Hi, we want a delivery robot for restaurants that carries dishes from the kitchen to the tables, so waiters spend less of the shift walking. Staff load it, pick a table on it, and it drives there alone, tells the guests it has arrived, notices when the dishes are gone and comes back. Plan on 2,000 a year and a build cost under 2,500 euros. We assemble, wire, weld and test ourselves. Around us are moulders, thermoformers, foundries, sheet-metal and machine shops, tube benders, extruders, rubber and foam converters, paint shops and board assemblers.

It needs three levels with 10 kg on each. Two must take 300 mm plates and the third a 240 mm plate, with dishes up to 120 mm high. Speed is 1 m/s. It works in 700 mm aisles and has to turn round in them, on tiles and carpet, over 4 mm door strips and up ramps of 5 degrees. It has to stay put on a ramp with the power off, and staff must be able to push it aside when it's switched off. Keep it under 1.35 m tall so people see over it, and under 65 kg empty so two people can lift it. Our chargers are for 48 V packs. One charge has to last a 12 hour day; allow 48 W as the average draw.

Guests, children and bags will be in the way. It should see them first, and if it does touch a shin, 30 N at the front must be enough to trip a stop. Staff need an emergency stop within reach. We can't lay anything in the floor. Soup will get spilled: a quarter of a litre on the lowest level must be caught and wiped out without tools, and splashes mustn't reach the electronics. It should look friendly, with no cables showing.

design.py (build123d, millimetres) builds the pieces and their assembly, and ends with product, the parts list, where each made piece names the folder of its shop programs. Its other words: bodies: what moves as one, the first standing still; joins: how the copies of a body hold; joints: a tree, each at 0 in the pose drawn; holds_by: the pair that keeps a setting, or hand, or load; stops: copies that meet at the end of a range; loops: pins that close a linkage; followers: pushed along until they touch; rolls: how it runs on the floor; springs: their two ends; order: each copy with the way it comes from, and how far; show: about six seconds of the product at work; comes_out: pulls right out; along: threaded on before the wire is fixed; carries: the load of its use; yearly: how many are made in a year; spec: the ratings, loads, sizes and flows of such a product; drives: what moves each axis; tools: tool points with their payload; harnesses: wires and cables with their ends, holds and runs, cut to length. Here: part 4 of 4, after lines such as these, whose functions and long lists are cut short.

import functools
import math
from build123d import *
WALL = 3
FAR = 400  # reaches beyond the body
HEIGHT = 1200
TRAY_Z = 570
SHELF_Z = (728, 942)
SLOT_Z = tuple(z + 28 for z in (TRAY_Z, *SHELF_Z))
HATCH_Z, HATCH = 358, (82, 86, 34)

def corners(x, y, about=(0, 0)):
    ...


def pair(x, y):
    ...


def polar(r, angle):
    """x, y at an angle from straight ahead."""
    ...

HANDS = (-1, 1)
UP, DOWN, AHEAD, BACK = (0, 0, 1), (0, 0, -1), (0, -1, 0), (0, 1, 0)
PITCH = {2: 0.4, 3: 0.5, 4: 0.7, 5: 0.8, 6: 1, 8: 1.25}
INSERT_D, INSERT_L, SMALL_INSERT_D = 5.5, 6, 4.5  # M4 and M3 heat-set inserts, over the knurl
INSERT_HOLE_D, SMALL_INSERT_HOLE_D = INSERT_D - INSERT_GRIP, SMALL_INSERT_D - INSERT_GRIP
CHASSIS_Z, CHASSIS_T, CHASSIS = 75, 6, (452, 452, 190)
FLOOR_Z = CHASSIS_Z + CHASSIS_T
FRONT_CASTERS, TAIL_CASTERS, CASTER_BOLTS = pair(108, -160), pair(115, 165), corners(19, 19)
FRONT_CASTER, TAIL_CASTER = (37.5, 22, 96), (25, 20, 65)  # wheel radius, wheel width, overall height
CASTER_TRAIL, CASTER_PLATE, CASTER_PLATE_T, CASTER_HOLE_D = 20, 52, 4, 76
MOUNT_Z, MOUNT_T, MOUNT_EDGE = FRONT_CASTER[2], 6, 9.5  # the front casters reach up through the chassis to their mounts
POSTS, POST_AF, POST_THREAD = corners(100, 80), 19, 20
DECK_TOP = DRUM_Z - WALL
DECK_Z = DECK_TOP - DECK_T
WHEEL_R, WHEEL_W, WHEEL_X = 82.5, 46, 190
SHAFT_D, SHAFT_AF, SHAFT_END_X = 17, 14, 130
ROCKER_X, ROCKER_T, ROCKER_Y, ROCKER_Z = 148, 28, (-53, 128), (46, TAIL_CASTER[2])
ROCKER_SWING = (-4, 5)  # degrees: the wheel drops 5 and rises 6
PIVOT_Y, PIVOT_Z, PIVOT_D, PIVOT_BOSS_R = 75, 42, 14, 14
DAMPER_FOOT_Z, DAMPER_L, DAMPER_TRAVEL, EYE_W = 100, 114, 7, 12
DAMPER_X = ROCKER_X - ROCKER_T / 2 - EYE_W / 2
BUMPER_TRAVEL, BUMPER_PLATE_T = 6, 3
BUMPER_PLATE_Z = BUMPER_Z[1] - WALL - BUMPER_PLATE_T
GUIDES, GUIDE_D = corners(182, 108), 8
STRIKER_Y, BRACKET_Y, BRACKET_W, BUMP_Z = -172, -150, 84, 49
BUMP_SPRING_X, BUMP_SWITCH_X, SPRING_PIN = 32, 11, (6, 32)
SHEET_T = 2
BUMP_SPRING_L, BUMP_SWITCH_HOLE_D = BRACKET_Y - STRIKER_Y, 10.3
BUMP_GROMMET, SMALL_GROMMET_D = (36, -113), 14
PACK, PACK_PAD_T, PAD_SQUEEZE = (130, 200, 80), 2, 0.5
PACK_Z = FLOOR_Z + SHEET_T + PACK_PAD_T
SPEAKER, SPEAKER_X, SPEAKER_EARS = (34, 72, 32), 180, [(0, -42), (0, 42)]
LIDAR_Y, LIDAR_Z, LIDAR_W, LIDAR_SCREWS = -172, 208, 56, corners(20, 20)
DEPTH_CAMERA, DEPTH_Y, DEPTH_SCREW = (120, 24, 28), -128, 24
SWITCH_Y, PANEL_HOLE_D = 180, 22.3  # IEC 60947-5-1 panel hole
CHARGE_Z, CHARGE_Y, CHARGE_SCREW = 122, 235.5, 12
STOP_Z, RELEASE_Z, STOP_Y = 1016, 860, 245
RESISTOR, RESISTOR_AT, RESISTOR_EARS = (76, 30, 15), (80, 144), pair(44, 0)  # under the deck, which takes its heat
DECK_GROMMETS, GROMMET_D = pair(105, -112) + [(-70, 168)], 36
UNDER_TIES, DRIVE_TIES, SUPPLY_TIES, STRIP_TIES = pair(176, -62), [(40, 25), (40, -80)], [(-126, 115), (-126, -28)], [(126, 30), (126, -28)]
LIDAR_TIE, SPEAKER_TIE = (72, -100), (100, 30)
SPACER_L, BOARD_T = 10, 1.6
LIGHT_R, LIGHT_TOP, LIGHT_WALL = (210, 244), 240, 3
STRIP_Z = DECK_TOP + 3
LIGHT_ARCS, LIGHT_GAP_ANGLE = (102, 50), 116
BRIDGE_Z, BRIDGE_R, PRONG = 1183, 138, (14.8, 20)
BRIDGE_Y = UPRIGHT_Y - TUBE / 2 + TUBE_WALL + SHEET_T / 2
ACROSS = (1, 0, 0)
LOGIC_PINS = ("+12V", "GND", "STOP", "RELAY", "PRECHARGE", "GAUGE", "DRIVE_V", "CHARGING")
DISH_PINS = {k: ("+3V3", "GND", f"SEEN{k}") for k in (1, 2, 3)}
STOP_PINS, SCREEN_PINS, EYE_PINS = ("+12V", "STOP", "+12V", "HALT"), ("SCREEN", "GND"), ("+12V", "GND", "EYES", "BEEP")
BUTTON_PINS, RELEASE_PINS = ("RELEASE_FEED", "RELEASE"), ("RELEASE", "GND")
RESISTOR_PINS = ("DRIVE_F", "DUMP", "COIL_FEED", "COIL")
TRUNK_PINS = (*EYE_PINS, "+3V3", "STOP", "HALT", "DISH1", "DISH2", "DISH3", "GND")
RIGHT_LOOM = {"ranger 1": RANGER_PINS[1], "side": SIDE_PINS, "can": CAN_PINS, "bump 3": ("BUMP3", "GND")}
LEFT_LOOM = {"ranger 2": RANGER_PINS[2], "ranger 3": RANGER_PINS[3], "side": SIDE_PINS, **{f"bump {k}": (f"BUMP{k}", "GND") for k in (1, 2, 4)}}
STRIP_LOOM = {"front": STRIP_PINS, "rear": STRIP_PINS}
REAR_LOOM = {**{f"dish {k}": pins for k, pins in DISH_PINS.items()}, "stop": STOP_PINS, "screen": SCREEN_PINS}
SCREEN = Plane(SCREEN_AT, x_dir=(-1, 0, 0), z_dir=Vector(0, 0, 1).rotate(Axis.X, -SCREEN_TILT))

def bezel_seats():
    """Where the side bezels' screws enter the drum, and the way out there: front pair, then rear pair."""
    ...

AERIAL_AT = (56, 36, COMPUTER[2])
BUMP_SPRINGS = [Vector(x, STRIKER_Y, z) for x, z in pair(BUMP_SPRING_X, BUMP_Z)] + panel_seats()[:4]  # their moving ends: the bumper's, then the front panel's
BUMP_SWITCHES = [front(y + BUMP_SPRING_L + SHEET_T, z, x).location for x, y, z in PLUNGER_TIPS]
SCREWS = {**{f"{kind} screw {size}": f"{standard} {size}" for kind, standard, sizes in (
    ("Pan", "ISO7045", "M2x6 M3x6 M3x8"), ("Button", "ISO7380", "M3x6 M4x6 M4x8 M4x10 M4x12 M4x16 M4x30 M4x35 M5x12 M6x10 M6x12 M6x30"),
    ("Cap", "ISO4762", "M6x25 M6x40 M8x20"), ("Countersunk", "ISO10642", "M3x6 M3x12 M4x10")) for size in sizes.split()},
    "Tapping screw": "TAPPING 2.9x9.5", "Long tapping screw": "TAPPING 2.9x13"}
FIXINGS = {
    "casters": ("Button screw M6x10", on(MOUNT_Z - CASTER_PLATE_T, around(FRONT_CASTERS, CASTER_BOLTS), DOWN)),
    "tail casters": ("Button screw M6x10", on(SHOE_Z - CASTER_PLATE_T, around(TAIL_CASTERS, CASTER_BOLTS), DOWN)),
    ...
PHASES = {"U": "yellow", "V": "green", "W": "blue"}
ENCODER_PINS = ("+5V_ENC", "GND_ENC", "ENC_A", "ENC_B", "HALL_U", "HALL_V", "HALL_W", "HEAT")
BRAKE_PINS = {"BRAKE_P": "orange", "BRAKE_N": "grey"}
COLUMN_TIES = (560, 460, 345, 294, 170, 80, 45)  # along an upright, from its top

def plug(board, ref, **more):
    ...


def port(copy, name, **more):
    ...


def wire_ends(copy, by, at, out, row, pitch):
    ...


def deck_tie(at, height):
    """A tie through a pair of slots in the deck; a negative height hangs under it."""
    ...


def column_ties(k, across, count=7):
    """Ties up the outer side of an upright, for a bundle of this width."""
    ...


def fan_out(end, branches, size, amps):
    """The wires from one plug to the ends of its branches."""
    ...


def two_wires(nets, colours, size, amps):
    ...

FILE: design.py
def lead(name, after, a, b, way, holds=None, cover=None, **content):
    """A harness from end a to end b."""
    run = ["a", *way, "b"]
    return {"name": name, "after": after, "ends": {"a": a, "b": b}, "holds": holds or {}, "runs": [{"via": run, "cover": cover} if cover else run], **content}


def motor_lead(k, hand):
    mouth = (hand * SHAFT_END_X, 0, WHEEL_R)
    spots = [polar(1.4, 120 * n) for n in range(3)] + [polar(3.4, 36 * n) for n in range(10)]
    return {"name": f"Motor lead {k}", "after": "Power board-1",
            "ends": {"hub": {"on": f"Hub stator-{k}", "by": "lead", "at": mouth, "out": (-hand, 0, 0), "pins": {str(n): (mouth[0], y, WHEEL_R + z) for n, (y, z) in enumerate(spots, 1)}},
                     "motor": port("Servo driver-1", f"motor {k}", keyed="by its side"), "encoder": port("Servo driver-1", f"encoder {k}", keyed="by its side")},
            "holds": {"post": {"tie": f"Lower post-{k}", "at": (hand * (POSTS[1][0] - 14.8), POSTS[0][1], 155), "along": UP}, "fork": {"at": (hand * 50, -150, 165), "along": DOWN}},
            "runs": [{"via": ["hub", 150, (hand * 98, -14, 92), (hand * 86, -60, 112), "post", 120, (hand * 70, -112, 196), "fork"], "cover": "braid"}, ["fork", 45, "motor"], ["fork", 60, "encoder"]],
            "wires": [*([f"{net}{k}", f"hub.{n}", f"motor.{n}", f"AWG18 silicone {colour}", 5] for n, (net, colour) in enumerate(PHASES.items(), 1)),
                      *([f"{net}{k}", f"hub.{n + 3}", f"encoder.{n}", f"AWG28 silicone {('red', 'black', 'white')[min(n, 3) - 1]}", 0.05] for n, net in enumerate(ENCODER_PINS, 1)),
                      *([f"{net}{k}", f"hub.{n + 3}", f"encoder.{n}", f"AWG28 silicone {colour}", 0.25] for n, (net, colour) in enumerate(BRAKE_PINS.items(), len(ENCODER_PINS) + 1))]}


def bump_end(k):
    return wire_ends(f"Bump switch-{k}", "spade 2.8", tuple((BUMP_SWITCHES[k - 1] * Pos(0, 0, -20)).position), BACK, UP, 8)


def strip_end(copy, angle, way):
    return wire_ends(copy, "lead", (*polar(LIGHT_R[0] + LIGHT_WALL + 1, angle), STRIP_Z), (*polar(way, angle + 90), 0), UP, 2)


def on_bridge(x, angle):
    """An adhesive mount on the front bend of the top bridge."""
    out, up = polar(BRIDGE_R + SHEET_T + 2, 90 + angle)
    return {"by": "tape", "on": "Top bridge-1", "at": (x, BRIDGE_R + 1 - BRIDGE_Y - out, BRIDGE_Z - BRIDGE_R + up), "along": (-25, up, out)}


POWER, CONTROL, WAIST, PC = "Power board-1", "Control board-1", "Waist board-1", "Navigation computer-1"
USB = [{"kind": "USB cable", "d": 3.5, "from": "a", "to": "b", "amps": 0.5}]
LAN = [{"kind": "Cat6 slim patch cable", "d": 3.8, "from": "a", "to": "b"}]
UP_THE_COLUMN = ["t1", *(word for n, (a, b) in enumerate(zip(COLUMN_TIES, COLUMN_TIES[1:]), 2) for word in (a - b + 0.4, f"t{n}"))]
HARNESSES = [
    motor_lead(1, -1), motor_lead(2, 1),
    lead("Battery lead", "@deck", wire_ends("Battery pack-1", "lead", (-42, PACK[1] / 2, PACK_Z + PACK[2] - 10), BACK, ACROSS, 5), plug(POWER, "J1", keyed="male half on the board"), [100, (-42, 145, 158)],
         wires=two_wires(("GND", "BAT"), ("black", "red"), "AWG14 silicone", 8)),
    {"name": "Drive supply", "after": "@deck",
     "ends": {"a": plug(POWER, "J3", keyed="female half on the board"), "b": port("Servo driver-1", "supply"), "c": plug(POWER, "J9"), "release": port("Servo driver-1", "release")},
     "holds": {"pad": {"by": "tape", "on": "Deck-1", "at": (40, 85, DECK_Z - 3.8), "along": BACK}, **{f"t{n}": deck_tie(at, -3.8) for n, at in enumerate(DRIVE_TIES, 1)}},
     "runs": [["a", 135, (42, 125, 188), "pad", 62, "t1", 107, "t2", 135, (25, -125, 198), "b"], ["c", 165, (52, 150, 165), (46, 118, 198), "pad"], ["t2", 150, (12, -118, 200), (-8, -138, 165), "release"]],
     "wires": two_wires(("GND", "DRIVE"), ("black", "red"), "AWG14 silicone", 7) + fan_out("c", {"release": RELEASE_PINS}, "AWG26", 0.3)},
    lead("Main switch lead", "@deck", plug(POWER, "J2"), wire_ends("Main switch-1", "spade 6.3", (0, SWITCH_Y - 36, HATCH_Z), AHEAD, ACROSS, 10),
         [330, (-40, 164, 170), (-63, 168, 228), (-55, 140, 305), (-18, 105, 352)], cover="braid", wires=two_wires(("FUSED", "+48V"), ("red", "red"), "AWG16 silicone", 8)),
    lead("Charge lead", "@waist", plug(POWER, "J4"), wire_ends("Charge socket-1", "spade 2.8", (0, CHARGE_Y - 14, CHARGE_Z), AHEAD, ACROSS, 6), [135, (-32, 190, 160), (-4, 182, 135)],
         wires=two_wires(("CHARGE", "GND"), ("red", "black"), "AWG20 silicone", 3)),
    lead("Resistor lead", "@deck", plug(POWER, "J7"),
         wire_ends("Braking resistor-1", "lead", (RESISTOR_AT[0] + RESISTOR[0] / 2, RESISTOR_AT[1], DECK_Z - 10), ACROSS, BACK, 5), [150, (85, 147, 145), (140, 144, 188)],
         wires=[[net, f"a.{k}", f"b.{k}", f"AWG18 silicone {colour}", amps] for k, (net, colour, amps) in enumerate(zip(RESISTOR_PINS, ("red", "blue", "white", "white"), (1, 1, 0.1, 0.1)), 1)]),
    lead("Release lead", "@waist", plug(POWER, "J8"), plug(WAIST, "J4"), [305, (-30, 190, 165), (-66, 176, 228), (-78, 135, 292), "post", 185, (-70, 55, 380), (-10, -5, 395)],
         {"post": {"tie": "Upper post-3", "at": (POSTS[2][0] + 12.2, POSTS[2][1], 335), "along": UP}}, "twisted", wires=fan_out("a", {"b": BUTTON_PINS}, "AWG26", 0.3)),
    lead("Computer supply", "@deck", plug(POWER, "J6"), port(PC, "supply"), [275, (-73, 175, 228), (-98, 155, 275), (-118, 122, 260)], cover="twisted",
         wires=two_wires(("+12V_PC", "GND"), ("yellow", "black"), "AWG22", 1.4)),
    lead("Logic supply", "@deck", plug(POWER, "J5"), plug(CONTROL, "J1"), [235, (-76, 162, 226), (-105, 160, 250), "t1", 145, "t2", 140, (-105, -56, 262), (-66, -68, 282)],
         {f"t{n}": deck_tie(at, 3) for n, at in enumerate(SUPPLY_TIES, 1)}, "braid", wires=fan_out("a", {"b": LOGIC_PINS}, "AWG24", 1.2)),
    {"name": "Right loom", "after": "@deck",
     "ends": {"a": plug(CONTROL, "J3"), "ranger 1": port("Ranger-1", "io"), "side": plug("Side light board-1", "J1"), "can": port("Servo driver-1", "can"), "bump 3": bump_end(3)},
     "holds": {"fork": {"at": (*DECK_GROMMETS[0], 205), "along": DOWN}, "t1": deck_tie(UNDER_TIES[0], -1.2),
               "mount": {"by": "tape", "on": "Caster mount-1", "at": (-92, -156, MOUNT_Z + MOUNT_T + 1.4), "along": BACK}},
     "runs": [{"via": ["a", 145, (-72, -112, 278), "fork"], "cover": "braid"}, ["fork", 90, (-112, -136, 188), "ranger 1"], ["fork", 120, (-140, -108, 188), "t1", 130, (-172, -10, 214), (-182, 14, 205), "side"],
              {"via": ["fork", 130, (-98, -122, 135), "mount", 130, (-82, -190, 125), (-58, -193, 150), "can"], "cover": "twisted"}, ["fork", 100, (-108, -118, 160), "bump 3"]],
     "wires": fan_out("a", RIGHT_LOOM, "AWG26", 0.05)},
    {"name": "Left loom", "after": "@deck",
     "ends": {"a": plug(CONTROL, "J4"), **{f"ranger {k}": port(f"Ranger-{k}", "io", keyed="by the branch's length") for k in (2, 3)}, "side": plug("Side light board-2", "J1"),
              **{f"bump {k}": bump_end(k) for k in (1, 2, 4)}},
     "holds": {"fork": {"at": (*DECK_GROMMETS[1], 205), "along": DOWN}, "t1": deck_tie(UNDER_TIES[1], -1.2), "under": {"by": "tape", "on": "Chassis plate-1", "at": (22, -78, CHASSIS_Z - 1.6), "along": ACROSS},
               "nose": {"by": "tape", "on": "Deck-1", "at": (78, -180, DECK_Z - 1.4), "along": BACK}},
     "runs": [{"via": ["a", 150, (70, -112, 280), "fork"], "cover": "braid"}, ["fork", 90, (112, -136, 188), "ranger 3"], ["fork", 100, (92, -135, 190), "nose", 115, (52, -209, 212), (20, -205, 198), "ranger 2"],
              ["fork", 120, (140, -108, 188), "t1", 130, (172, -10, 214), (182, 14, 205), "side"], ["fork", 100, (108, -118, 160), "bump 4"],
              {"via": ["fork", 220, (62, -116, 140), (*BUMP_GROMMET, FLOOR_Z + 10), (*BUMP_GROMMET, CHASSIS_Z - 6), (36, -96, 58), "under"], "cover": "braid"},
              ["under", 60, (9, -92, 58), "bump 2"], ["under", 75, (-8, -88, 60), "bump 1"]],
     "wires": fan_out("a", LEFT_LOOM, "AWG26", 0.05)},
    lead("Lidar cable", "@deck", port("Lidar-1", "usb"), port(PC, "lidar", keyed="any socket will do"), [75, (70, -140, 233), "t1", 125, (66, -40, 244)], {"t1": deck_tie(LIDAR_TIE, 1.9)}, cables=USB),
    lead("Control cable", "@deck", plug(CONTROL, "J2"), port(PC, "control", keyed="any socket will do"), [140, (-33, -58, 285), (-28, -15, 258)], cables=USB),
    {"name": "Speaker lead", "after": "@deck",
     "ends": {"a": port(PC, "sound"), **{f"speaker {k}": wire_ends(f"Speaker-{k}", "lead", (hand * (SPEAKER_X - SPEAKER[0] / 2), 0, DECK_TOP + 20), (-hand, 0, 0), BACK, 2) for k, hand in enumerate(HANDS, 1)}},
     "holds": {"t1": deck_tie(SPEAKER_TIE, 1.4), "middle": {"by": "tape", "on": "Deck-1", "at": (-20, -8, DECK_TOP + 1.2), "along": ACROSS}},
     "runs": [["a", 65, "t1"], ["t1", 90, (125, -2, 246), "speaker 2"], ["t1", 150, (70, -8, 231), "middle", 150, (-120, 0, 246), "speaker 1"]],
     "wires": [[f"SOUND{k}{pole}", f"a.{2 * k - 2 + n}", f"speaker {k}.{n}", f"AWG26 {colour}", 0.5] for k in (1, 2) for n, pole, colour in ((1, "P", "red"), (2, "N", "black"))]},
    lead("Trunk", "@waist", plug(CONTROL, "J6"), plug(WAIST, "J1"), [210, (22, -45, 350)], cover="braid", wires=fan_out("a", {"b": TRUNK_PINS}, "AWG24", 0.6)),
    lead("Depth camera cable", "@waist", port("Depth camera-1", "usb"), port(PC, "depth", keyed="any socket will do"), [260, (0, -105, 320), (0, -40, 260)], cables=USB),
    lead("Lower camera cable", "@waist", port("USB coupler-1", "under"), port(PC, "ceiling", keyed="any socket will do"), [180, (58, -22, 320), (38, -20, 262)], cables=USB),
    lead("Lower screen cable", "@waist", port("LAN coupler-1", "under"), port(PC, "lan"), [180, (-64, -22, 320), (-56, -20, 262)], cables=LAN),
    {"name": "Light strip lead", "after": "@light ring",
     "ends": {"a": plug(CONTROL, "J5"), "front": strip_end("Front LED strip-1", LIGHT_ARCS[0], 1), "rear": strip_end("Rear LED strip-1", 180 - LIGHT_ARCS[1], -1)},
     "holds": {**{f"t{n}": deck_tie(at, 1.4) for n, at in enumerate(STRIP_TIES, 1)}, "fork": {"by": "tape", "on": "Deck-1", "at": (*polar(190, LIGHT_GAP_ANGLE), DECK_TOP + 1.4), "along": (*polar(1, LIGHT_GAP_ANGLE), 0)}},
     "runs": [["a", 135, (70, -66, 275), (118, -54, 245), "t2", 60, "t1", 84, (138, 70, 232), "fork"],
              *(["fork", 85, (*polar(LIGHT_R[0] + 2, LIGHT_GAP_ANGLE + way), 231), (*polar(LIGHT_R[0] + 10, LIGHT_GAP_ANGLE + 6 * way), 232), end] for end, way in (("front", -1), ("rear", 1)))],
     "wires": fan_out("a", STRIP_LOOM, "AWG26", 0.25)},
    lead("Upper camera cable", "Ceiling camera-1", port("USB coupler-1", "top"), port("Ceiling camera-1", "usb"), [150, (64, -35, 498), (62, -80, 485), *UP_THE_COLUMN, 132, (63, -218, 1045), "b1", 130, "b2", 81],
         {**column_ties(1, 3.8), "b1": on_bridge(35, 28), "b2": on_bridge(8, 78)}, cables=USB),
    lead("Eye lead", "Ceiling camera-1", plug(WAIST, "J2"), plug("Eye board-1", "J1"), [130, (-42, -50, 485), (-66, -82, 490), *UP_THE_COLUMN[:-2], 165, (-52, -232, 990), (-10, -228, 1000), (-12, -232, 1034)],
         column_ties(2, 3.2, 6), "braid", wires=fan_out("a", {"b": EYE_PINS}, "AWG26", 0.07)),
    lead("Upper screen cable", "Ceiling camera-1", port("LAN coupler-1", "top"), port("Touch screen-1", "lan"), [150, (-64, 35, 498), (-62, 80, 485), *UP_THE_COLUMN, 195, (-88, 212, 1050), (-45, 218, 1090)],
         column_ties(3, 4.1), cables=LAN),
    {"name": "Rear loom", "after": "Ceiling camera-1",
     "ends": {"a": plug(WAIST, "J3"), **{f"dish {k}": plug(f"Dish sensor board-{k}", "J1", keyed="by the branch's place") for k in DISH_PINS}, "screen": port("Touch screen-1", "supply"),
              "b": plug(WAIST, "J5"), "release": wire_ends("Release button-1", "spade 2.8", (0, STOP_Y - 18, RELEASE_Z + 10), UP, ACROSS, 6),
              "stop": {"on": "Stop button-1", "by": "spade 2.8", "at": (0, STOP_Y - 18, STOP_Z + 10), "out": UP, "row": ACROSS,
                       "pins": {str(n): (x, y, STOP_Z + 10) for n, (x, y) in enumerate(corners(2.5, 3, (0, STOP_Y - 18)), 1)}}},
     "holds": column_ties(4, 5.5),
     "runs": [{"via": ["a", 135, (38, 50, 486), (67, 82, 490), *UP_THE_COLUMN], "cover": "braid"}, {"via": ["t2", 108, (64, 208, 604), (48, 215, 602), (20, 213, 600), "dish 1"], "cover": "braid"},
              *({"via": [f"t{n}", 93, (52, 233, z + 8), (20, 235, z + 4), f"dish {k}"], "cover": "braid"} for n, k, z in ((4, 2, SLOT_Z[1]), (6, 3, SLOT_Z[2]))),
              ["t7", 150, (60, 220, 1050), (35, 224, 1072), "stop"], ["t7", 200, (70, 212, 1090), (25, 214, 1100), "screen"],
              ["b", 150, (40, 20, 484), (68, 78, 488), "t1"], ["t5", 140, (62, 226, 895), (45, 234, 915), (12, 228, 918), "release"]],
     "wires": fan_out("a", REAR_LOOM, "AWG26", 0.45) + fan_out("b", {"release": BUTTON_PINS}, "AWG26", 0.3)},
]


# ======== The product

def copies(piece, *numbers):
    return [f"{piece}-{k}" for k in numbers]


def fixed_by(use):
    """The names of the screws of one fixing."""
    piece, seats = FIXINGS[use]
    before = sum(len(others) for name, others in list(FIXINGS.values())[:list(FIXINGS).index(use)] if name == piece)
    return copies(piece, *range(before + 1, before + len(seats) + 1))


def put(names, way=None, travel=40):
    return {"put": [names] if isinstance(names, str) else names, **({"from": way, "travel": travel} if way else {})}


def led_in(name, *moves):
    return {"put": [name], "path": moves}


def gunned(*names):
    return {"put": list(names), "in_place": "poured"}


def screw(*uses, from_side=False):
    """Steps that drive the screws of these fixings; inside the loop they are brought in from its side."""
    steps = []
    for use in uses:
        ways = [(way, math.copysign(FAR, Vector(seat).X) if from_side else 0) for seat, way in FIXINGS[use][1]]
        for way, aside in dict.fromkeys(ways):
            names = [name for name, its in zip(fixed_by(use), ways) if its == (way, aside)]
            steps.append({"put": names, "path": [Vector(way) * 55, (aside, 0, 0)]} if aside else put(names, way))
    return steps


def group(name, *steps):
    return {"group": name, "steps": list(steps)}


def made(material, finish, *names):
    return {name: {"folder": name.lower().replace(" ", "_"), "material": material, "finish": finish} for name in names}


def unit(name, finish, grams, **more):
    return {"bought": name, "finish": finish, "grams": grams, **more}


def thread(d, start, end, male=False, pitch=None):
    return {"male": male, "d": d, "pitch": pitch or PITCH[d], "from": start, "to": end}


def wheel_parts(k):
    return [f"Hub rotor-{k}", f"Hub cover-{k}", f"Tyre-{k}", f"Hub brake disc-{k}", *copies("Hub bearing outer ring", 2 * k - 1, 2 * k)]


def stator_parts(k):
    return [f"Hub stator-{k}", f"Hub encoder-{k}", f"Hub brake-{k}", *copies("Hub bearing inner ring", 2 * k - 1, 2 * k)]


def caster_parts(kind, k):
    return [f"{kind} {part}-{k}" for part in ("plate", "fork", "wheel")]


def rocker_steps(k, hand):
    inward, outward = (-hand, 0, 0), (hand, 0, 0)
    return [group(f"arm {k}", put(f"Rocker-{k}"), put(f"Pivot bush-{2 * k - 1}", (-1, 0, 0)), put(f"Pivot bush-{2 * k}", ACROSS), put(f"Caster shoe-{k}", UP), *screw(f"shoe {k}")),
            group(f"rocker {k}", put(f"Pivot block-{k}"), put(f"Pivot pin-{k}", inward, 70), put(copies("Dowel", 2 * k + 1, 2 * k + 2), UP), put(f"@arm {k}", outward, 90), put(f"Pivot clip-{k}", DOWN)),
            put(f"@rocker {k}", DOWN, 70)]


def drive_steps(k, hand):
    inward, outward = (-hand, 0, 0), (hand, 0, 0)
    return [put(stator_parts(k) + wheel_parts(k), UP, 120), put(f"Shaft cap-{k}", UP), *screw(f"shaft cap {k}"),
            group(f"strut {k}", put([f"Damper body-{k}", f"Damper rod-{k}"]), put(f"Damper hanger-{k}", outward), put(f"Shoulder screw-{2 * k}", inward)),
            put(f"@strut {k}", UP), put(f"Shoulder screw-{2 * k - 1}", inward)]


def ladder_steps(k, hand):
    """Two uprights with their rungs, tabbed together."""
    way = (hand, 0, 0)
    return [group(f"ladder {k}", put(f"Upright-{2 * k - 1}"), put([f"Lower rung-{k}", *copies("Shelf tongue", 2 * k - 1, 2 * k)], way), put(f"Upright-{2 * k}", way))]


def switch_steps(*numbers):
    return [*(put([f"Bump switch-{k}", f"Switch plunger-{k}"], BACK, 60) for k in numbers), put(copies("Switch nut", *numbers), AHEAD)]


def insert_steps(*numbers):
    return [put(f"Small insert-{k}", bezel_seats()[k - 1][1]) for k in numbers]


def side_light_steps(k, hand):
    outward = (hand, 0, 0)
    return [group(f"side light {k}", put(f"Side bezel-{k}"), put(f"Side light board-{k}", outward), put(f"Side light ring-{k}", outward), put(f"Side cap-{k}", outward), *screw(f"side cap {k}")),
            put(f"@side light {k}", outward, 60)]


SIDES = ((1, -1, "right"), (2, 1, "left"))  # as the robot sees them
FOUR = (1, 2, 3, 4)
CASTERS = [*(("Caster", k, "frame", FRONT_CASTERS[k - 1], FRONT_CASTER) for k, _, _ in SIDES), *(("Tail caster", k, f"{name} rocker", TAIL_CASTERS[k - 1], TAIL_CASTER) for k, _, name in SIDES)]
WHITE, PURPLE, BLACK, DARK = "#f1efe9 plastic", "#4b2560 paint", "black plastic", "#15151a plastic"
HUB_MOTOR = "6.5 inch brushless hub servo motor 48 V 160 W, 8 N m rated, 15 peak, 1400 line encoder, Hall sensors, thermistor, spring-applied 4 N m brake, sealed 6003 bearings"
DAMPER = "oil damper, 114 mm between eyes, 32 mm stroke"
CASTER, SMALL_CASTER = (f"swivel plate castor {size} mm, double ball race, soft polyurethane tread, {load} kg" for size, load in ((75, 50), (50, 40)))
SEALANT = "food-grade MS polymer sealant, gunned from the cartridge"
BUMP_SWITCH = "panel plunger limit switch M10, normally closed, 6 mm overtravel, 30 V 1 A"
SIDEWAYS, OVER_THE_WAIST = (FAR, 0, 0), ((0, 0, 158), (0, -36, 0), (0, 0, 110))
HOODS = copies("Sensor hood", *range(1, 7))
INSERTS = {"Front shell-1": copies("Insert", *range(1, 7)), "Rear shell-1": copies("Insert", *range(7, 13)), "Arch cap-1": copies("Insert", *range(13, 17))}

product = {
    "name": "Restaurant delivery robot",
    "yearly": 2000,
    "pieces": {
        **made("ABS", WHITE, "Front shell", "Rear shell", "Arch cap", "Front liner", "Rear liner", "Arch liner", "Tub", "Head pod", "Screen housing", "Shelf", "Bottom tray",
               "Switch cover", "Drum front", "Drum rear", "Front panel", "Rib cap", "Side cap", "Bumper carrier"),
        **made("ABS", PURPLE, "Cone", "Collar"),
        **made("ABS", "#6e6e70 plastic", "Skirt", "Side bezel"),
        **made("ABS", BLACK, "Slot guard"),
        **made("PC", "#9dbcff plastic", "Light ring"),
        **made("PC", "#a8e8c0 plastic", "Side light ring"),
        **made("acrylic", "#6e2024 plastic", "Right lens", "Left lens"),
        **made("acrylic", DARK, "Camera window", "Visor", "Slot window", "Sky glass"),  # a grade that passes infrared
        **made("acrylic", "#2f6fe0 plastic", "Eye diffuser"),
        **made("felt", "black felt", "Chin felt"),
        **made("silicone", "#8796b8 rubber", "Shelf mat", "Tray mat"),
        **made("foam", "light grey rubber", "Tub gasket"),  # closed-cell silicone
        **made("rubber EPDM", "black rubber", "Bumper strip", "Battery pad", "Lidar seal", "Sensor hood"),
        **made("mild steel S235", "black paint", "Chassis plate", "Deck", "Waist plate"),
        **made("mild steel S235", "white paint", "Foot plate", "Upright", "Shelf tongue", "Lower rung", "Tray pillar", "Top bridge"),
        **made("mild steel S235", "zinc steel", "Battery cradle", "Battery strap", "Lidar bracket", "Switch bracket", "Bumper plate", "Bumper bracket", "Caster mount", "Caster shoe"),
        **made("free-cutting steel 11SMnPb30", "zinc steel", "Lower post", "Upper post"),
        **made("stainless steel 303", "stainless steel", "Pivot pin"),
        **made("brass C360", "brass", "Bumper guide"),
        **made("aluminium 6061-T6", "aluminium", "Rocker", "Pivot block", "Shaft cap", "Damper hanger"),
        **made("aluminium 5052-H32", "white paint", "Shelf carrier"),
        **made("stainless steel 304", "stainless steel", "Bumper spring"),
        **made("FR4", "green plastic", "Power board", "Control board", "Waist board", "Eye board", "Dish sensor board", "Side light board"),
        "Hub stator": unit(HUB_MOTOR, "steel", 1450), "Hub rotor": unit(HUB_MOTOR, "aluminium", 1100), "Hub cover": unit(HUB_MOTOR, "aluminium", 130),
        "Tyre": unit(HUB_MOTOR, "black rubber", 340, material="TPU"), "Hub encoder": unit(HUB_MOTOR, "green plastic", 25),
        "Hub brake": unit(HUB_MOTOR, "steel", 210), "Hub brake disc": unit(HUB_MOTOR, "steel", 70),
        "Hub bearing inner ring": unit(HUB_MOTOR, "steel", 13), "Hub bearing outer ring": unit(HUB_MOTOR, "steel", 26),
        "Damper body": unit(DAMPER, "aluminium", 55), "Damper rod": unit(DAMPER, "chrome", 30),
        "Caster plate": unit(CASTER, "zinc steel", 110), "Caster fork": unit(CASTER, "zinc steel", 110), "Caster wheel": unit(CASTER, "grey plastic", 110),
        "Tail caster plate": unit(SMALL_CASTER, "zinc steel", 110), "Tail caster fork": unit(SMALL_CASTER, "zinc steel", 90), "Tail caster wheel": unit(SMALL_CASTER, "grey plastic", 45),
        "Pivot bush": unit("ISO 3547 flanged PTFE-lined plain bush 14 x 16 x 12", "steel", 5), "Pivot clip": {"bought": "DIN6799 12"},
        "Mount spacer": unit("steel spacer sleeve 6.4 x 12 x 15", "zinc steel", 10),
        **{name: unit(SEALANT, "white rubber", grams, material="rubber") for name, grams in (("Seam sealant", 3), ("Tongue sealant", 0.4), ("Guard sealant", 2))},
        "Shoulder screw": unit("ISO 7379 shoulder screw 8 x 12 M6", "blackened steel", 12, threads=[thread(6, (0, 0, 0), (0, 0, -11), True)]),
        "Stop screw": unit("ISO 7379 shoulder screw 8 x 16 M6", "blackened steel", 13, threads=[thread(6, (0, 0, 0), (0, 0, -11), True)]),
        "Lug screw": unit("DIN 923 pan head shoulder screw M4 x 2.5", "zinc steel", 2, threads=[thread(4, (0, 0, 0), (0, 0, -6), True)]),
        "Thumb screw": unit("DIN 464 knurled thumb screw M5 x 10", "zinc steel", 16, threads=[thread(5, (0, 0, 0), (0, 0, -10), True)]),
        "Flange screw": unit("thread-forming screw 2.9 x 9.5 with a 10 mm flange", "zinc steel", 1, threads=[thread(2.9, (0, 0, 0), (0, 0, -9.5), True, -1.1)]),
        "Braking resistor": unit("aluminium-clad braking resistor 8.2 ohm for pulses of 1000 J, with normally closed 100 C thermostat and leads", "aluminium", 85),
        "Battery pack": unit("lithium-ion battery pack 48 V 17.5 Ah 840 Wh with 30 A protection board and thermistor", "#27508f plastic", 4200),
        "Servo driver": unit("two-channel hub servo motor driver 24-60 V 2 x 10 A, CAN, quick-stop input, two brake outputs with a separately fed release input", "black paint", 380),
        "Navigation computer": unit("fanless navigation computer 12 V 10 W with 2.4 GHz radio and audio amplifier", "black paint", 720, threads=[thread(6, AERIAL_AT, (*AERIAL_AT[:2], AERIAL_AT[2] - 8), pitch=0.75)]),
        "Aerial": unit("2.4 GHz rod antenna", BLACK, 10, threads=[thread(6, (0, 0, 0), (0, 0, -6), True, 0.75)]),
        "Lidar": unit("2D time-of-flight lidar 25 m, USB 5 V 2 W", BLACK, 120, threads=[thread(3, (x, y, 0), (x, y, 7)) for x, y in LIDAR_SCREWS]),
        "Ranger": unit("ultrasonic range sensor 40 kHz 5 V 0.1 W", BLACK, 14),
        "Depth camera": unit("stereo depth camera, USB 5 V 2 W", BLACK, 110, threads=[thread(4, (x, y, 0), (x, y, 9)) for x, y in pair(DEPTH_SCREW, 0)]),
        "Ceiling camera": unit("infrared ceiling tag camera 120 degrees, USB 5 V 1.5 W", BLACK, 35),
        "Touch screen": unit("7 inch 1024 x 600 touch screen computer 12 V 5 W", DARK, 310),
        "USB coupler": unit("D-series USB-A feed-through socket", BLACK, 22), "LAN coupler": unit("D-series RJ45 feed-through socket", BLACK, 24),
        "Speaker": unit("boxed loudspeaker 4 ohm 3 W", BLACK, 60),
        "Main switch": unit("latching push switch 22 mm 60 V DC 20 A", "stainless steel", 40, threads=[thread(22, (0, 0, 0), (0, 0, -14), True, 1)]),
        "Stop button": unit("latching emergency stop switch 22 mm, short body, two normally closed contacts, 30 V 3 A", "#c8201c plastic", 30, threads=[thread(22, (0, 0, 0), (0, 0, -11), True, 1)]),
        "Release button": unit("momentary push switch 22 mm, short body, normally open, 60 V DC 1 A", "stainless steel", 25, threads=[thread(22, (0, 0, 0), (0, 0, -11), True, 1)]),
        "Panel nut": unit("panel nut M22 x 1", "zinc steel", 6, threads=[thread(22, (0, 0, 0), (0, 0, 4), pitch=1)]),
        "Charge socket": unit("flanged DC charge socket 60 V 5 A", "dark grey plastic", 10, threads=[thread(3, (x, y, 0), (x, y, -3)) for x, y in pair(CHARGE_SCREW, 0)]),
        "Bump switch": unit(BUMP_SWITCH, BLACK, 12, threads=[thread(10, (0, 0, 0), (0, 0, 10), True, 1)]), "Switch plunger": unit(BUMP_SWITCH, "steel", 3),
        "Front LED strip": unit("side-emitting blue LED strip 5 mm, 12 V 3 W", WHITE, 12), "Rear LED strip": unit("side-emitting blue LED strip 5 mm, 12 V 1.5 W", WHITE, 6),
        "Deck grommet": unit("open grommet for a 36 mm hole", "black rubber", 3, material="rubber"), "Chassis grommet": unit("open grommet for a 14 mm hole", "black rubber", 1, material="rubber"),
        "Waist grommet": unit("open grommet for a 40 mm hole", "black rubber", 4, material="rubber"),
        "Board spacer": unit("hexagon spacer M3 x 10 male-female", "brass", 2, threads=[thread(3, (0, 0, 0), (0, 0, -5), True), thread(3, (0, 0, SPACER_L), (0, 0, 3))]),
        "Board support": unit("self-adhesive nylon board support 10 mm", WHITE, 1, material="PA6"),
        "Switch nut": {"bought": "ISO4035 M10x1"}, "Post stud": {"bought": "ROD M8x35"},
        "Insert": unit(f"brass heat-set insert M4 x {INSERT_L}, knurl {INSERT_D}, for a hole of {INSERT_HOLE_D}", "brass", 0.35, threads=[thread(4, (0, 0, 0), (0, 0, -INSERT_L))]),
        "Small insert": unit(f"brass heat-set insert M3 x {WALL}, knurl {SMALL_INSERT_D}, for a hole of {SMALL_INSERT_HOLE_D}", "brass", 0.14, threads=[thread(3, (0, 0, 0), (0, 0, -WALL))]),
        "Spring pin": {"bought": "ISO2338 6x32"}, "Dowel": unit("ISO 8752 slotted spring pin 6 x 12", "blackened steel", 2),
        "Buffer": {"bought": "FOOT 16x3"}, "Magnet": {"bought": "MAGNET 6x3"},
        **{name: {"bought": standard} for name, standard in SCREWS.items()},
    },
    "bodies": {
        "frame": ["Chassis plate-1"],
        "switch cover": ["Switch cover-1", *copies("Magnet", 1, 2)],
        **{f"{name} rocker": [f"Rocker-{k}", f"Shaft cap-{k}", f"Caster shoe-{k}", f"Tail caster plate-{k}", f"Shoulder screw-{2 * k - 1}", *copies("Pivot bush", 2 * k - 1, 2 * k),
                              *fixed_by(f"shoe {k}"), *fixed_by("tail casters")[4 * k - 4:4 * k], *fixed_by(f"shaft cap {k}"), *stator_parts(k)] for k, _, name in SIDES},
        **{f"{name} wheel": wheel_parts(k) for k, _, name in SIDES},
        **{f"{name} damper": [f"Damper body-{k}"] for k, _, name in SIDES},
        **{f"{name} damper rod": [f"Damper rod-{k}"] for k, _, name in SIDES},
        **{f"caster {part} {n}": [f"{kind} {part}-{k}"] for part in ("fork", "wheel") for n, (kind, k, *_) in enumerate(CASTERS, 1)},
        "bumper": ["Bumper plate-1", "Bumper carrier-1", "Bumper strip-1", *copies("Spring pin", 1, 2), *fixed_by("bumper carrier")],
        "front panel": ["Front panel-1", *copies("Rib cap", *FOUR), *copies("Flange screw", *FOUR)],
        **{f"{name} plunger": [f"Switch plunger-{k}"] for k, _, name in SIDES},
        **{f"{name} panel plunger": [f"Switch plunger-{k + 2}"] for k, _, name in SIDES},
    },
    "joins": [
        # The upper frame is plugged together, clamped in a jig and MIG welded; the holes for shells and shelves are drilled after that
        *[[f"{piece}-{k}", "Foot plate-1", "weld"] for piece in ("Upright", "Tray pillar") for k in FOUR],
        *[[f"Shelf tongue-{first + i}", f"Upright-{first + j}", "weld"] for first in (1, 3) for i in (0, 1) for j in (0, 1)],
        *[[piece, f"Upright-{k}", "weld"] for k in FOUR for piece in ("Top bridge-1", f"Lower rung-{(k + 1) // 2}")],
        *[[f"Pivot pin-{k}", f"Pivot block-{k}", "press"] for k in (1, 2)],
        *[[piece, f"{seat}-{(k + 1) // 2}", "press"] for k in FOUR for piece, seat in ((f"Pivot bush-{k}", "Rocker"), (f"Dowel-{k + 2}", "Pivot block"))],
        *[[f"Spring pin-{k}", "Bumper plate-1", "press"] for k in (1, 2)],
        *[[f"Hub stator-{k}", f"Shaft cap-{k}", "clamp"] for k in (1, 2)],
        *[[f"Dowel-{k}", "Waist plate-1", "press"] for k in (1, 2)],
        # The inserts are melted in with a hot tip, and the plastic that they displace fills their knurl
        *[[f"Small insert-{2 * i + k}", half, "press"] for i, half in enumerate(("Drum front-1", "Drum rear-1")) for k in (1, 2)],
        *[[insert, shell, "press"] for shell, inserts in INSERTS.items() for insert in inserts],
        # Adhesive tape, or a bead of elastic adhesive
        *[[name, base, "glue"] for base, names in {
            "Chassis plate-1": [*copies("Buffer", *FOUR), "Board support-1"], "Battery pack-1": copies("Battery pad", 1, 2), "Bumper carrier-1": ["Bumper strip-1"], "Switch cover-1": copies("Magnet", 1, 2),
            "Drum front-1": ["Right lens-1", "Left lens-1"], "Drum rear-1": ["Right lens-2", "Left lens-2"],
            "Side bezel-1": ["Side light ring-1"], "Side bezel-2": ["Side light ring-2"], "Light ring-1": ["Front LED strip-1", "Rear LED strip-1", "Lidar seal-1", "Guard sealant-1"],
            "Front panel-1": copies("Rib cap", *FOUR), "Front liner-1": ["Seam sealant-1", *copies("Tongue sealant", 1, 2)],
            "Rear liner-1": [*copies("Slot window", 1, 2, 3), *HOODS, "Seam sealant-2", *copies("Tongue sealant", 3, 4)],
            "Collar-1": ["Camera window-1"], "Tub-1": copies("Tub gasket", 1, 2), "Arch cap-1": ["Sky glass-1", "Screen housing-1"],
            "Screen housing-1": ["Touch screen-1"], "Head pod-1": ["Visor-1", "Chin felt-1", *copies("Eye diffuser", 1, 2)]}.items() for name in names],
        ["Bottom tray-1", "Tub-1", "rests"], ["Tray mat-1", "Bottom tray-1", "rests"], ["Shelf mat-1", "Shelf-1", "rests"], ["Shelf mat-2", "Shelf-2", "rests"],
    ],
    "joints": [
        *[joint for k, hand, name in SIDES for joint in (
            {"name": f"{name} suspension", "type": "hinge", "on": "frame", "moves": f"{name} rocker", "at": [hand * ROCKER_X, PIVOT_Y, PIVOT_Z], "axis": (-1, 0, 0), "range": list(ROCKER_SWING),
             "holds_by": "load"},  # the floor under wheel and tail caster sets it; it leaves zero only where the floor is uneven
            {"name": f"{name} wheel", "type": "hinge", "on": f"{name} rocker", "moves": f"{name} wheel", "at": [hand * WHEEL_X, 0, WHEEL_R], "axis": ACROSS},
            {"name": f"{name} damper eye", "type": "hinge", "on": "frame", "moves": f"{name} damper", "at": [hand * DAMPER_X, 0, DAMPER_FOOT_Z + DAMPER_L], "axis": ACROSS},
            {"name": f"{name} damper stroke", "type": "slide", "on": f"{name} damper", "moves": f"{name} damper rod", "at": [hand * DAMPER_X, 0, DAMPER_FOOT_Z + DAMPER_L / 2], "axis": UP, "range": [-DAMPER_TRAVEL, DAMPER_TRAVEL]},  # what the buffers leave of its 32 mm
            {"name": f"{name} bump switch", "type": "slide", "on": "frame", "moves": f"{name} plunger", "at": [hand * BUMP_SWITCH_X, BRACKET_Y, BUMP_Z], "axis": BACK, "range": [0, BUMPER_TRAVEL]},
            {"name": f"{name} panel switch", "type": "slide", "on": "frame", "moves": f"{name} panel plunger", "at": tuple(BUMP_SWITCHES[k + 1].position), "axis": BACK, "range": [0, BUMPER_TRAVEL]})],
        *[joint for n, (_, _, body, (x, y), (radius, _, height)) in enumerate(CASTERS, 1) for joint in (
            {"name": f"caster swivel {n}", "type": "hinge", "on": body, "moves": f"caster fork {n}", "at": [x, y, height - 10], "axis": UP},
            {"name": f"caster roll {n}", "type": "hinge", "on": f"caster fork {n}", "moves": f"caster wheel {n}", "at": [x, y + CASTER_TRAIL, radius], "axis": ACROSS})],
        {"name": "switch cover", "type": "slide", "on": "frame", "moves": "switch cover", "at": [0, SWITCH_Y, HATCH_Z], "axis": BACK, "range": [0, 60], "comes_out": True, "holds_by": ["Magnet-1", "Switch bracket-1"]},  # both magnets hold it
        {"name": "bumper", "type": "slide", "on": "frame", "moves": "bumper", "at": [*GUIDES[-1], BUMPER_PLATE_Z], "axis": BACK, "range": [0, BUMPER_TRAVEL]},
        {"name": "front panel", "type": "slide", "on": "frame", "moves": "front panel", "at": tuple(BUMP_SPRINGS[-1] + (0, BUMP_SPRING_L, 0)), "axis": BACK, "range": [0, BUMPER_TRAVEL]},
    ],
    "loops": [{"between": [f"{name} damper rod", f"{name} rocker"], "at": [hand * DAMPER_X, 0, DAMPER_FOOT_Z], "axis": ACROSS} for _, hand, name in SIDES],
    "stops": [*[{"joint": f"{name} suspension", "at": swing, "between": [f"{moving}-{k}", f"Buffer-{k + first}"]} for k, _, name in SIDES
                for swing, moving, first in zip(ROCKER_SWING, ("Shaft cap", "Rocker"), (0, 2))],
              *[{"joint": "bumper", "at": travel, "between": ["Bumper plate-1", "Stop screw-1"]} for travel in (0, BUMPER_TRAVEL)],
              *[{"joint": "front panel", "at": travel, "between": [moving, "Drum front-1"]} for travel, moving in ((0, "Flange screw-1"), (BUMPER_TRAVEL, "Front panel-1"))]],
    "followers": [{"joint": f"{name} {kind} switch", "between": [f"Switch plunger-{k + first}", striker], "toward": -1} for k, _, name in SIDES
                  for kind, first, striker in (("bump", 0, "Bumper plate-1"), ("panel", 2, "Front panel-1"))],
    "springs": [{"copy": f"Bumper spring-{k}", "from": ["bumper" if k < 3 else "front panel", [x, y, z]], "to": ["frame", [x, y + BUMP_SPRING_L, z]]} for k, (x, y, z) in enumerate(BUMP_SPRINGS, 1)],
    "rolls": {"along": AHEAD, "wheels": [[f"{name} wheel", f"Tyre-{k}"] for k, _, name in SIDES] + [[f"caster roll {n}", f"{kind} wheel-{k}"] for n, (kind, k, *_) in enumerate(CASTERS, 1)]},
    "drives": [{"joint": f"{name} wheel", "by": [f"Hub stator-{k}", f"Hub rotor-{k}"], "rated": 8, "peak": 15, "speed": 1200, "brake": True} for k, _, name in SIDES],  # the motors' ratings; the controller keeps to 1 m/s
    "tools": [{"on": name, "at": [0, 0, z], "payload_kg": 10} for name, z in zip(("Bottom tray-1", "Shelf-1", "Shelf-2"), (TRAY_Z, *SHELF_Z))],
    "carries": [{"on": [name], "newtons": 100} for name in ("Tray mat-1", "Shelf mat-1", "Shelf mat-2")],
    "harnesses": HARNESSES,
    # Service: mats and bottom tray lift off by hand, and the casters unscrew from below. With the side bezels' four screws out, the drum's halves pull away from fuses, power board, driver, lidar and rangers.
    # With its shaft cap off and its pivot block's two screws out, a rocker comes down with its wheel.
    # With its two thumb screws out, the pack lifts 30 mm from its cradle and comes out rearward with its strap, over the unplugged power board.
    # With tray and tub out, the loop unplugs and unbolts as one; the cone then lifts off computer and control board.
    "order": [
        put("Chassis plate-1"), put(copies("Buffer", 1, 2), UP), put(copies("Buffer", 3, 4), DOWN), put("Chassis grommet-1", UP),
        put(copies("Lower post", *FOUR), UP), *screw("posts"),
        put("Skirt-1", UP, 200), *screw("skirt", "skirt front"),
        put(copies("Mount spacer", *range(1, 7)), UP), put(copies("Caster mount", 1, 2), UP), *screw("caster mounts"),
        group("bump switches", put("Bumper bracket-1"), *switch_steps(1, 2)), put("@bump switches", DOWN), *screw("bumper bracket"), put(copies("Bumper guide", *FOUR), DOWN),
        group("bumper", put("Bumper plate-1"), put(copies("Spring pin", 1, 2), BACK), put(copies("Bumper spring", 1, 2), BACK), put("Bumper carrier-1", UP, 60), *screw("bumper carrier"), put("Bumper strip-1", AHEAD, FAR)),
        led_in("@bumper", (0, -24, 0), (0, 0, -60)), put(copies("Stop screw", 1, 2), DOWN),
        *rocker_steps(1, -1), *rocker_steps(2, 1), *screw("pivot blocks"),
        *[put(caster_parts(kind, k), DOWN, 80) for kind, k, *_ in CASTERS], *screw("casters", "tail casters"),
        *drive_steps(1, -1), *drive_steps(2, 1),
        put("Battery cradle-1", UP, 160), put("Battery pad-1", UP, 160), put("Battery pack-1", UP, 160), put("Battery pad-2", UP, 80), put("Battery strap-1", UP, 160), put(copies("Thumb screw", 1, 2), UP),

        put("Servo driver-1", UP), *screw("driver"), put([*copies("Board spacer", *FOUR), "Board support-1"], UP), put("Power board-1", UP), *screw("power board"),
        group("lidar", put("Lidar bracket-1"), put("Lidar-1", UP), *screw("lidar")),
        group("deck", put("Deck-1"), put(copies("Deck grommet", 1, 2, 3), UP), put(copies("Lug screw", *range(1, 9)), UP), put("@lidar", DOWN), *screw("lidar bracket"), put(copies("Ranger", 1, 2, 3), DOWN), *screw("rangers"),
              put("Braking resistor-1", DOWN), *screw("resistor"), put(copies("Board spacer", 5, 6, 7, 8), UP), put("Control board-1", UP), *screw("control board"), put("Navigation computer-1", UP), *screw("computer"), put("Aerial-1", UP),
              put(copies("Speaker", 1, 2), UP), *screw("speakers"), put("Switch bracket-1", UP), *screw("switch bracket"), put("Main switch-1", BACK, 50), put("Panel nut-1", AHEAD, 50)),
        put("@deck", UP), *screw("hangers"), put(copies("Post stud", *FOUR), UP), put(copies("Upper post", *FOUR), UP),
        group("waist", put("Waist plate-1"), put("Waist grommet-1", UP), put(copies("Dowel", 1, 2), UP), put("Depth camera-1", UP), *screw("depth camera"), put(["USB coupler-1", "LAN coupler-1"], UP), *screw("couplers"),
              put(copies("Board spacer", 9, 10, 11, 12), UP), put("Waist board-1", UP), *screw("waist board")),
        put("@waist", UP), *screw("waist plate"),
        group("front panel", put("Front panel-1"), put(copies("Rib cap", 1, 2), (-1, 0, 0)), put(copies("Rib cap", 3, 4), ACROSS)),
        group("drum front", put("Drum front-1"), *insert_steps(1, 2), *switch_steps(3, 4), put(copies("Bumper spring", 3, 4, 5, 6), AHEAD),
              put("@front panel", AHEAD, 200), put(copies("Flange screw", *FOUR), BACK), put(["Right lens-1", "Left lens-1"], AHEAD, 120)),
        group("drum rear", put("Drum rear-1"), *insert_steps(3, 4), put("Charge socket-1", AHEAD), *screw("charge socket"), put(["Right lens-2", "Left lens-2"], BACK, 120)),
        put("@drum front", AHEAD, 300), put("@drum rear", BACK, 300),
        *side_light_steps(1, -1), *side_light_steps(2, 1), *screw("side bezels"),
        group("light ring", put("Light ring-1"), put(["Front LED strip-1", "Rear LED strip-1"], DOWN)), led_in("@light ring", *OVER_THE_WAIST), put("Lidar seal-1", UP),
        led_in("Slot guard-1", *OVER_THE_WAIST), *screw("light ring"), gunned("Guard sealant-1"),
        group("collar", put("Collar-1"), put("Camera window-1", BACK)),
        group("cone", put("Cone-1"), put("@collar", UP), *screw("collar")), put("@cone", UP, 240), *screw("cone"),
        group("switch cover", put("Switch cover-1"), put(copies("Magnet", 1, 2), AHEAD)), put("@switch cover", BACK, 70),
        *ladder_steps(1, -1), *ladder_steps(2, 1),
        group("upper frame", put("Foot plate-1"), put("@ladder 1", UP), put("@ladder 2", UP), put(copies("Tray pillar", *FOUR), UP), put("Top bridge-1", UP)),
        put("@upper frame", UP, 60), *screw("foot plate"),
        group("rear liner", put("Rear liner-1"), put(copies("Slot window", 1, 2, 3), AHEAD), put(HOODS, BACK), put(copies("Dish sensor board", 1, 2, 3), BACK), *screw("dish sensors")),
        *[led_in(liner, (0, way * 55, 0), (0, 0, 25), (0, way * 15, 0), SIDEWAYS) for liner, way in (("Front liner-1", 1), ("@rear liner", -1))], put("Arch liner-1", ACROSS, 260),
        put("Ceiling camera-1", UP), *screw("ceiling camera"),
        group("arch", put("Arch cap-1"), put(INSERTS["Arch cap-1"], DOWN), put("Sky glass-1", UP), put("Screen housing-1", SCREEN.z_dir), put("Touch screen-1", SCREEN.z_dir)),
        put("@arch", UP, 160), *screw("arch", from_side=True),
        group("head", put("Head pod-1"), put("Visor-1", AHEAD), put(copies("Eye diffuser", 1, 2), AHEAD), put("Chin felt-1", BACK, 70), put("Eye board-1", BACK, 70), *screw("eye board")),
        group("front shell", put("Front shell-1"), put(INSERTS["Front shell-1"], BACK), put("@head", AHEAD), *screw("head")),
        group("rear shell", put("Rear shell-1"), put(INSERTS["Rear shell-1"], AHEAD), put(["Stop button-1", "Release button-1"], BACK), put(copies("Panel nut", 2, 3), AHEAD)),
        put("@front shell", AHEAD, 280), put("@rear shell", BACK, 280), *screw("shells 1", "shells 2", "shells 3", from_side=True),
        gunned(*copies("Seam sealant", 1, 2), *copies("Tongue sealant", *FOUR)),
        group("tub", put("Tub-1"), put("Tub gasket-1", DOWN), put("Tub gasket-2", DOWN)), led_in("@tub", (0, 0, 45), SIDEWAYS), *screw("tub", from_side=True),
        led_in("Bottom tray-1", (0, 0, 30), SIDEWAYS), led_in("Tray mat-1", (0, 0, 25), SIDEWAYS),
        *[step for k in (1, 2) for step in (led_in(f"Shelf carrier-{k}", (0, 0, 10), SIDEWAYS), led_in(f"Shelf-{k}", (0, 0, 15), SIDEWAYS), *screw(f"shelf {k}", from_side=True), led_in(f"Shelf mat-{k}", (0, 0, 10), SIDEWAYS))],
    ],
    "show": [{"light": True, "seconds": 0.5}, {"move": {"roll": 700}, "seconds": 2},
             {"move": {"bumper": BUMPER_TRAVEL, "front panel": BUMPER_TRAVEL}, "seconds": 0.3}, {"move": {"bumper": 0, "front panel": 0}, "seconds": 0.3},
             {"move": {"roll": 600, **{f"caster swivel {k}": 180 for k in FOUR}}, "seconds": 0.7}, {"move": {"roll": 0}, "seconds": 1.6}],
    "spec": {"grams": 52000, "size": [500, None, HEIGHT], "volts": 48, "watts": 48, "run_hours": 12},
}
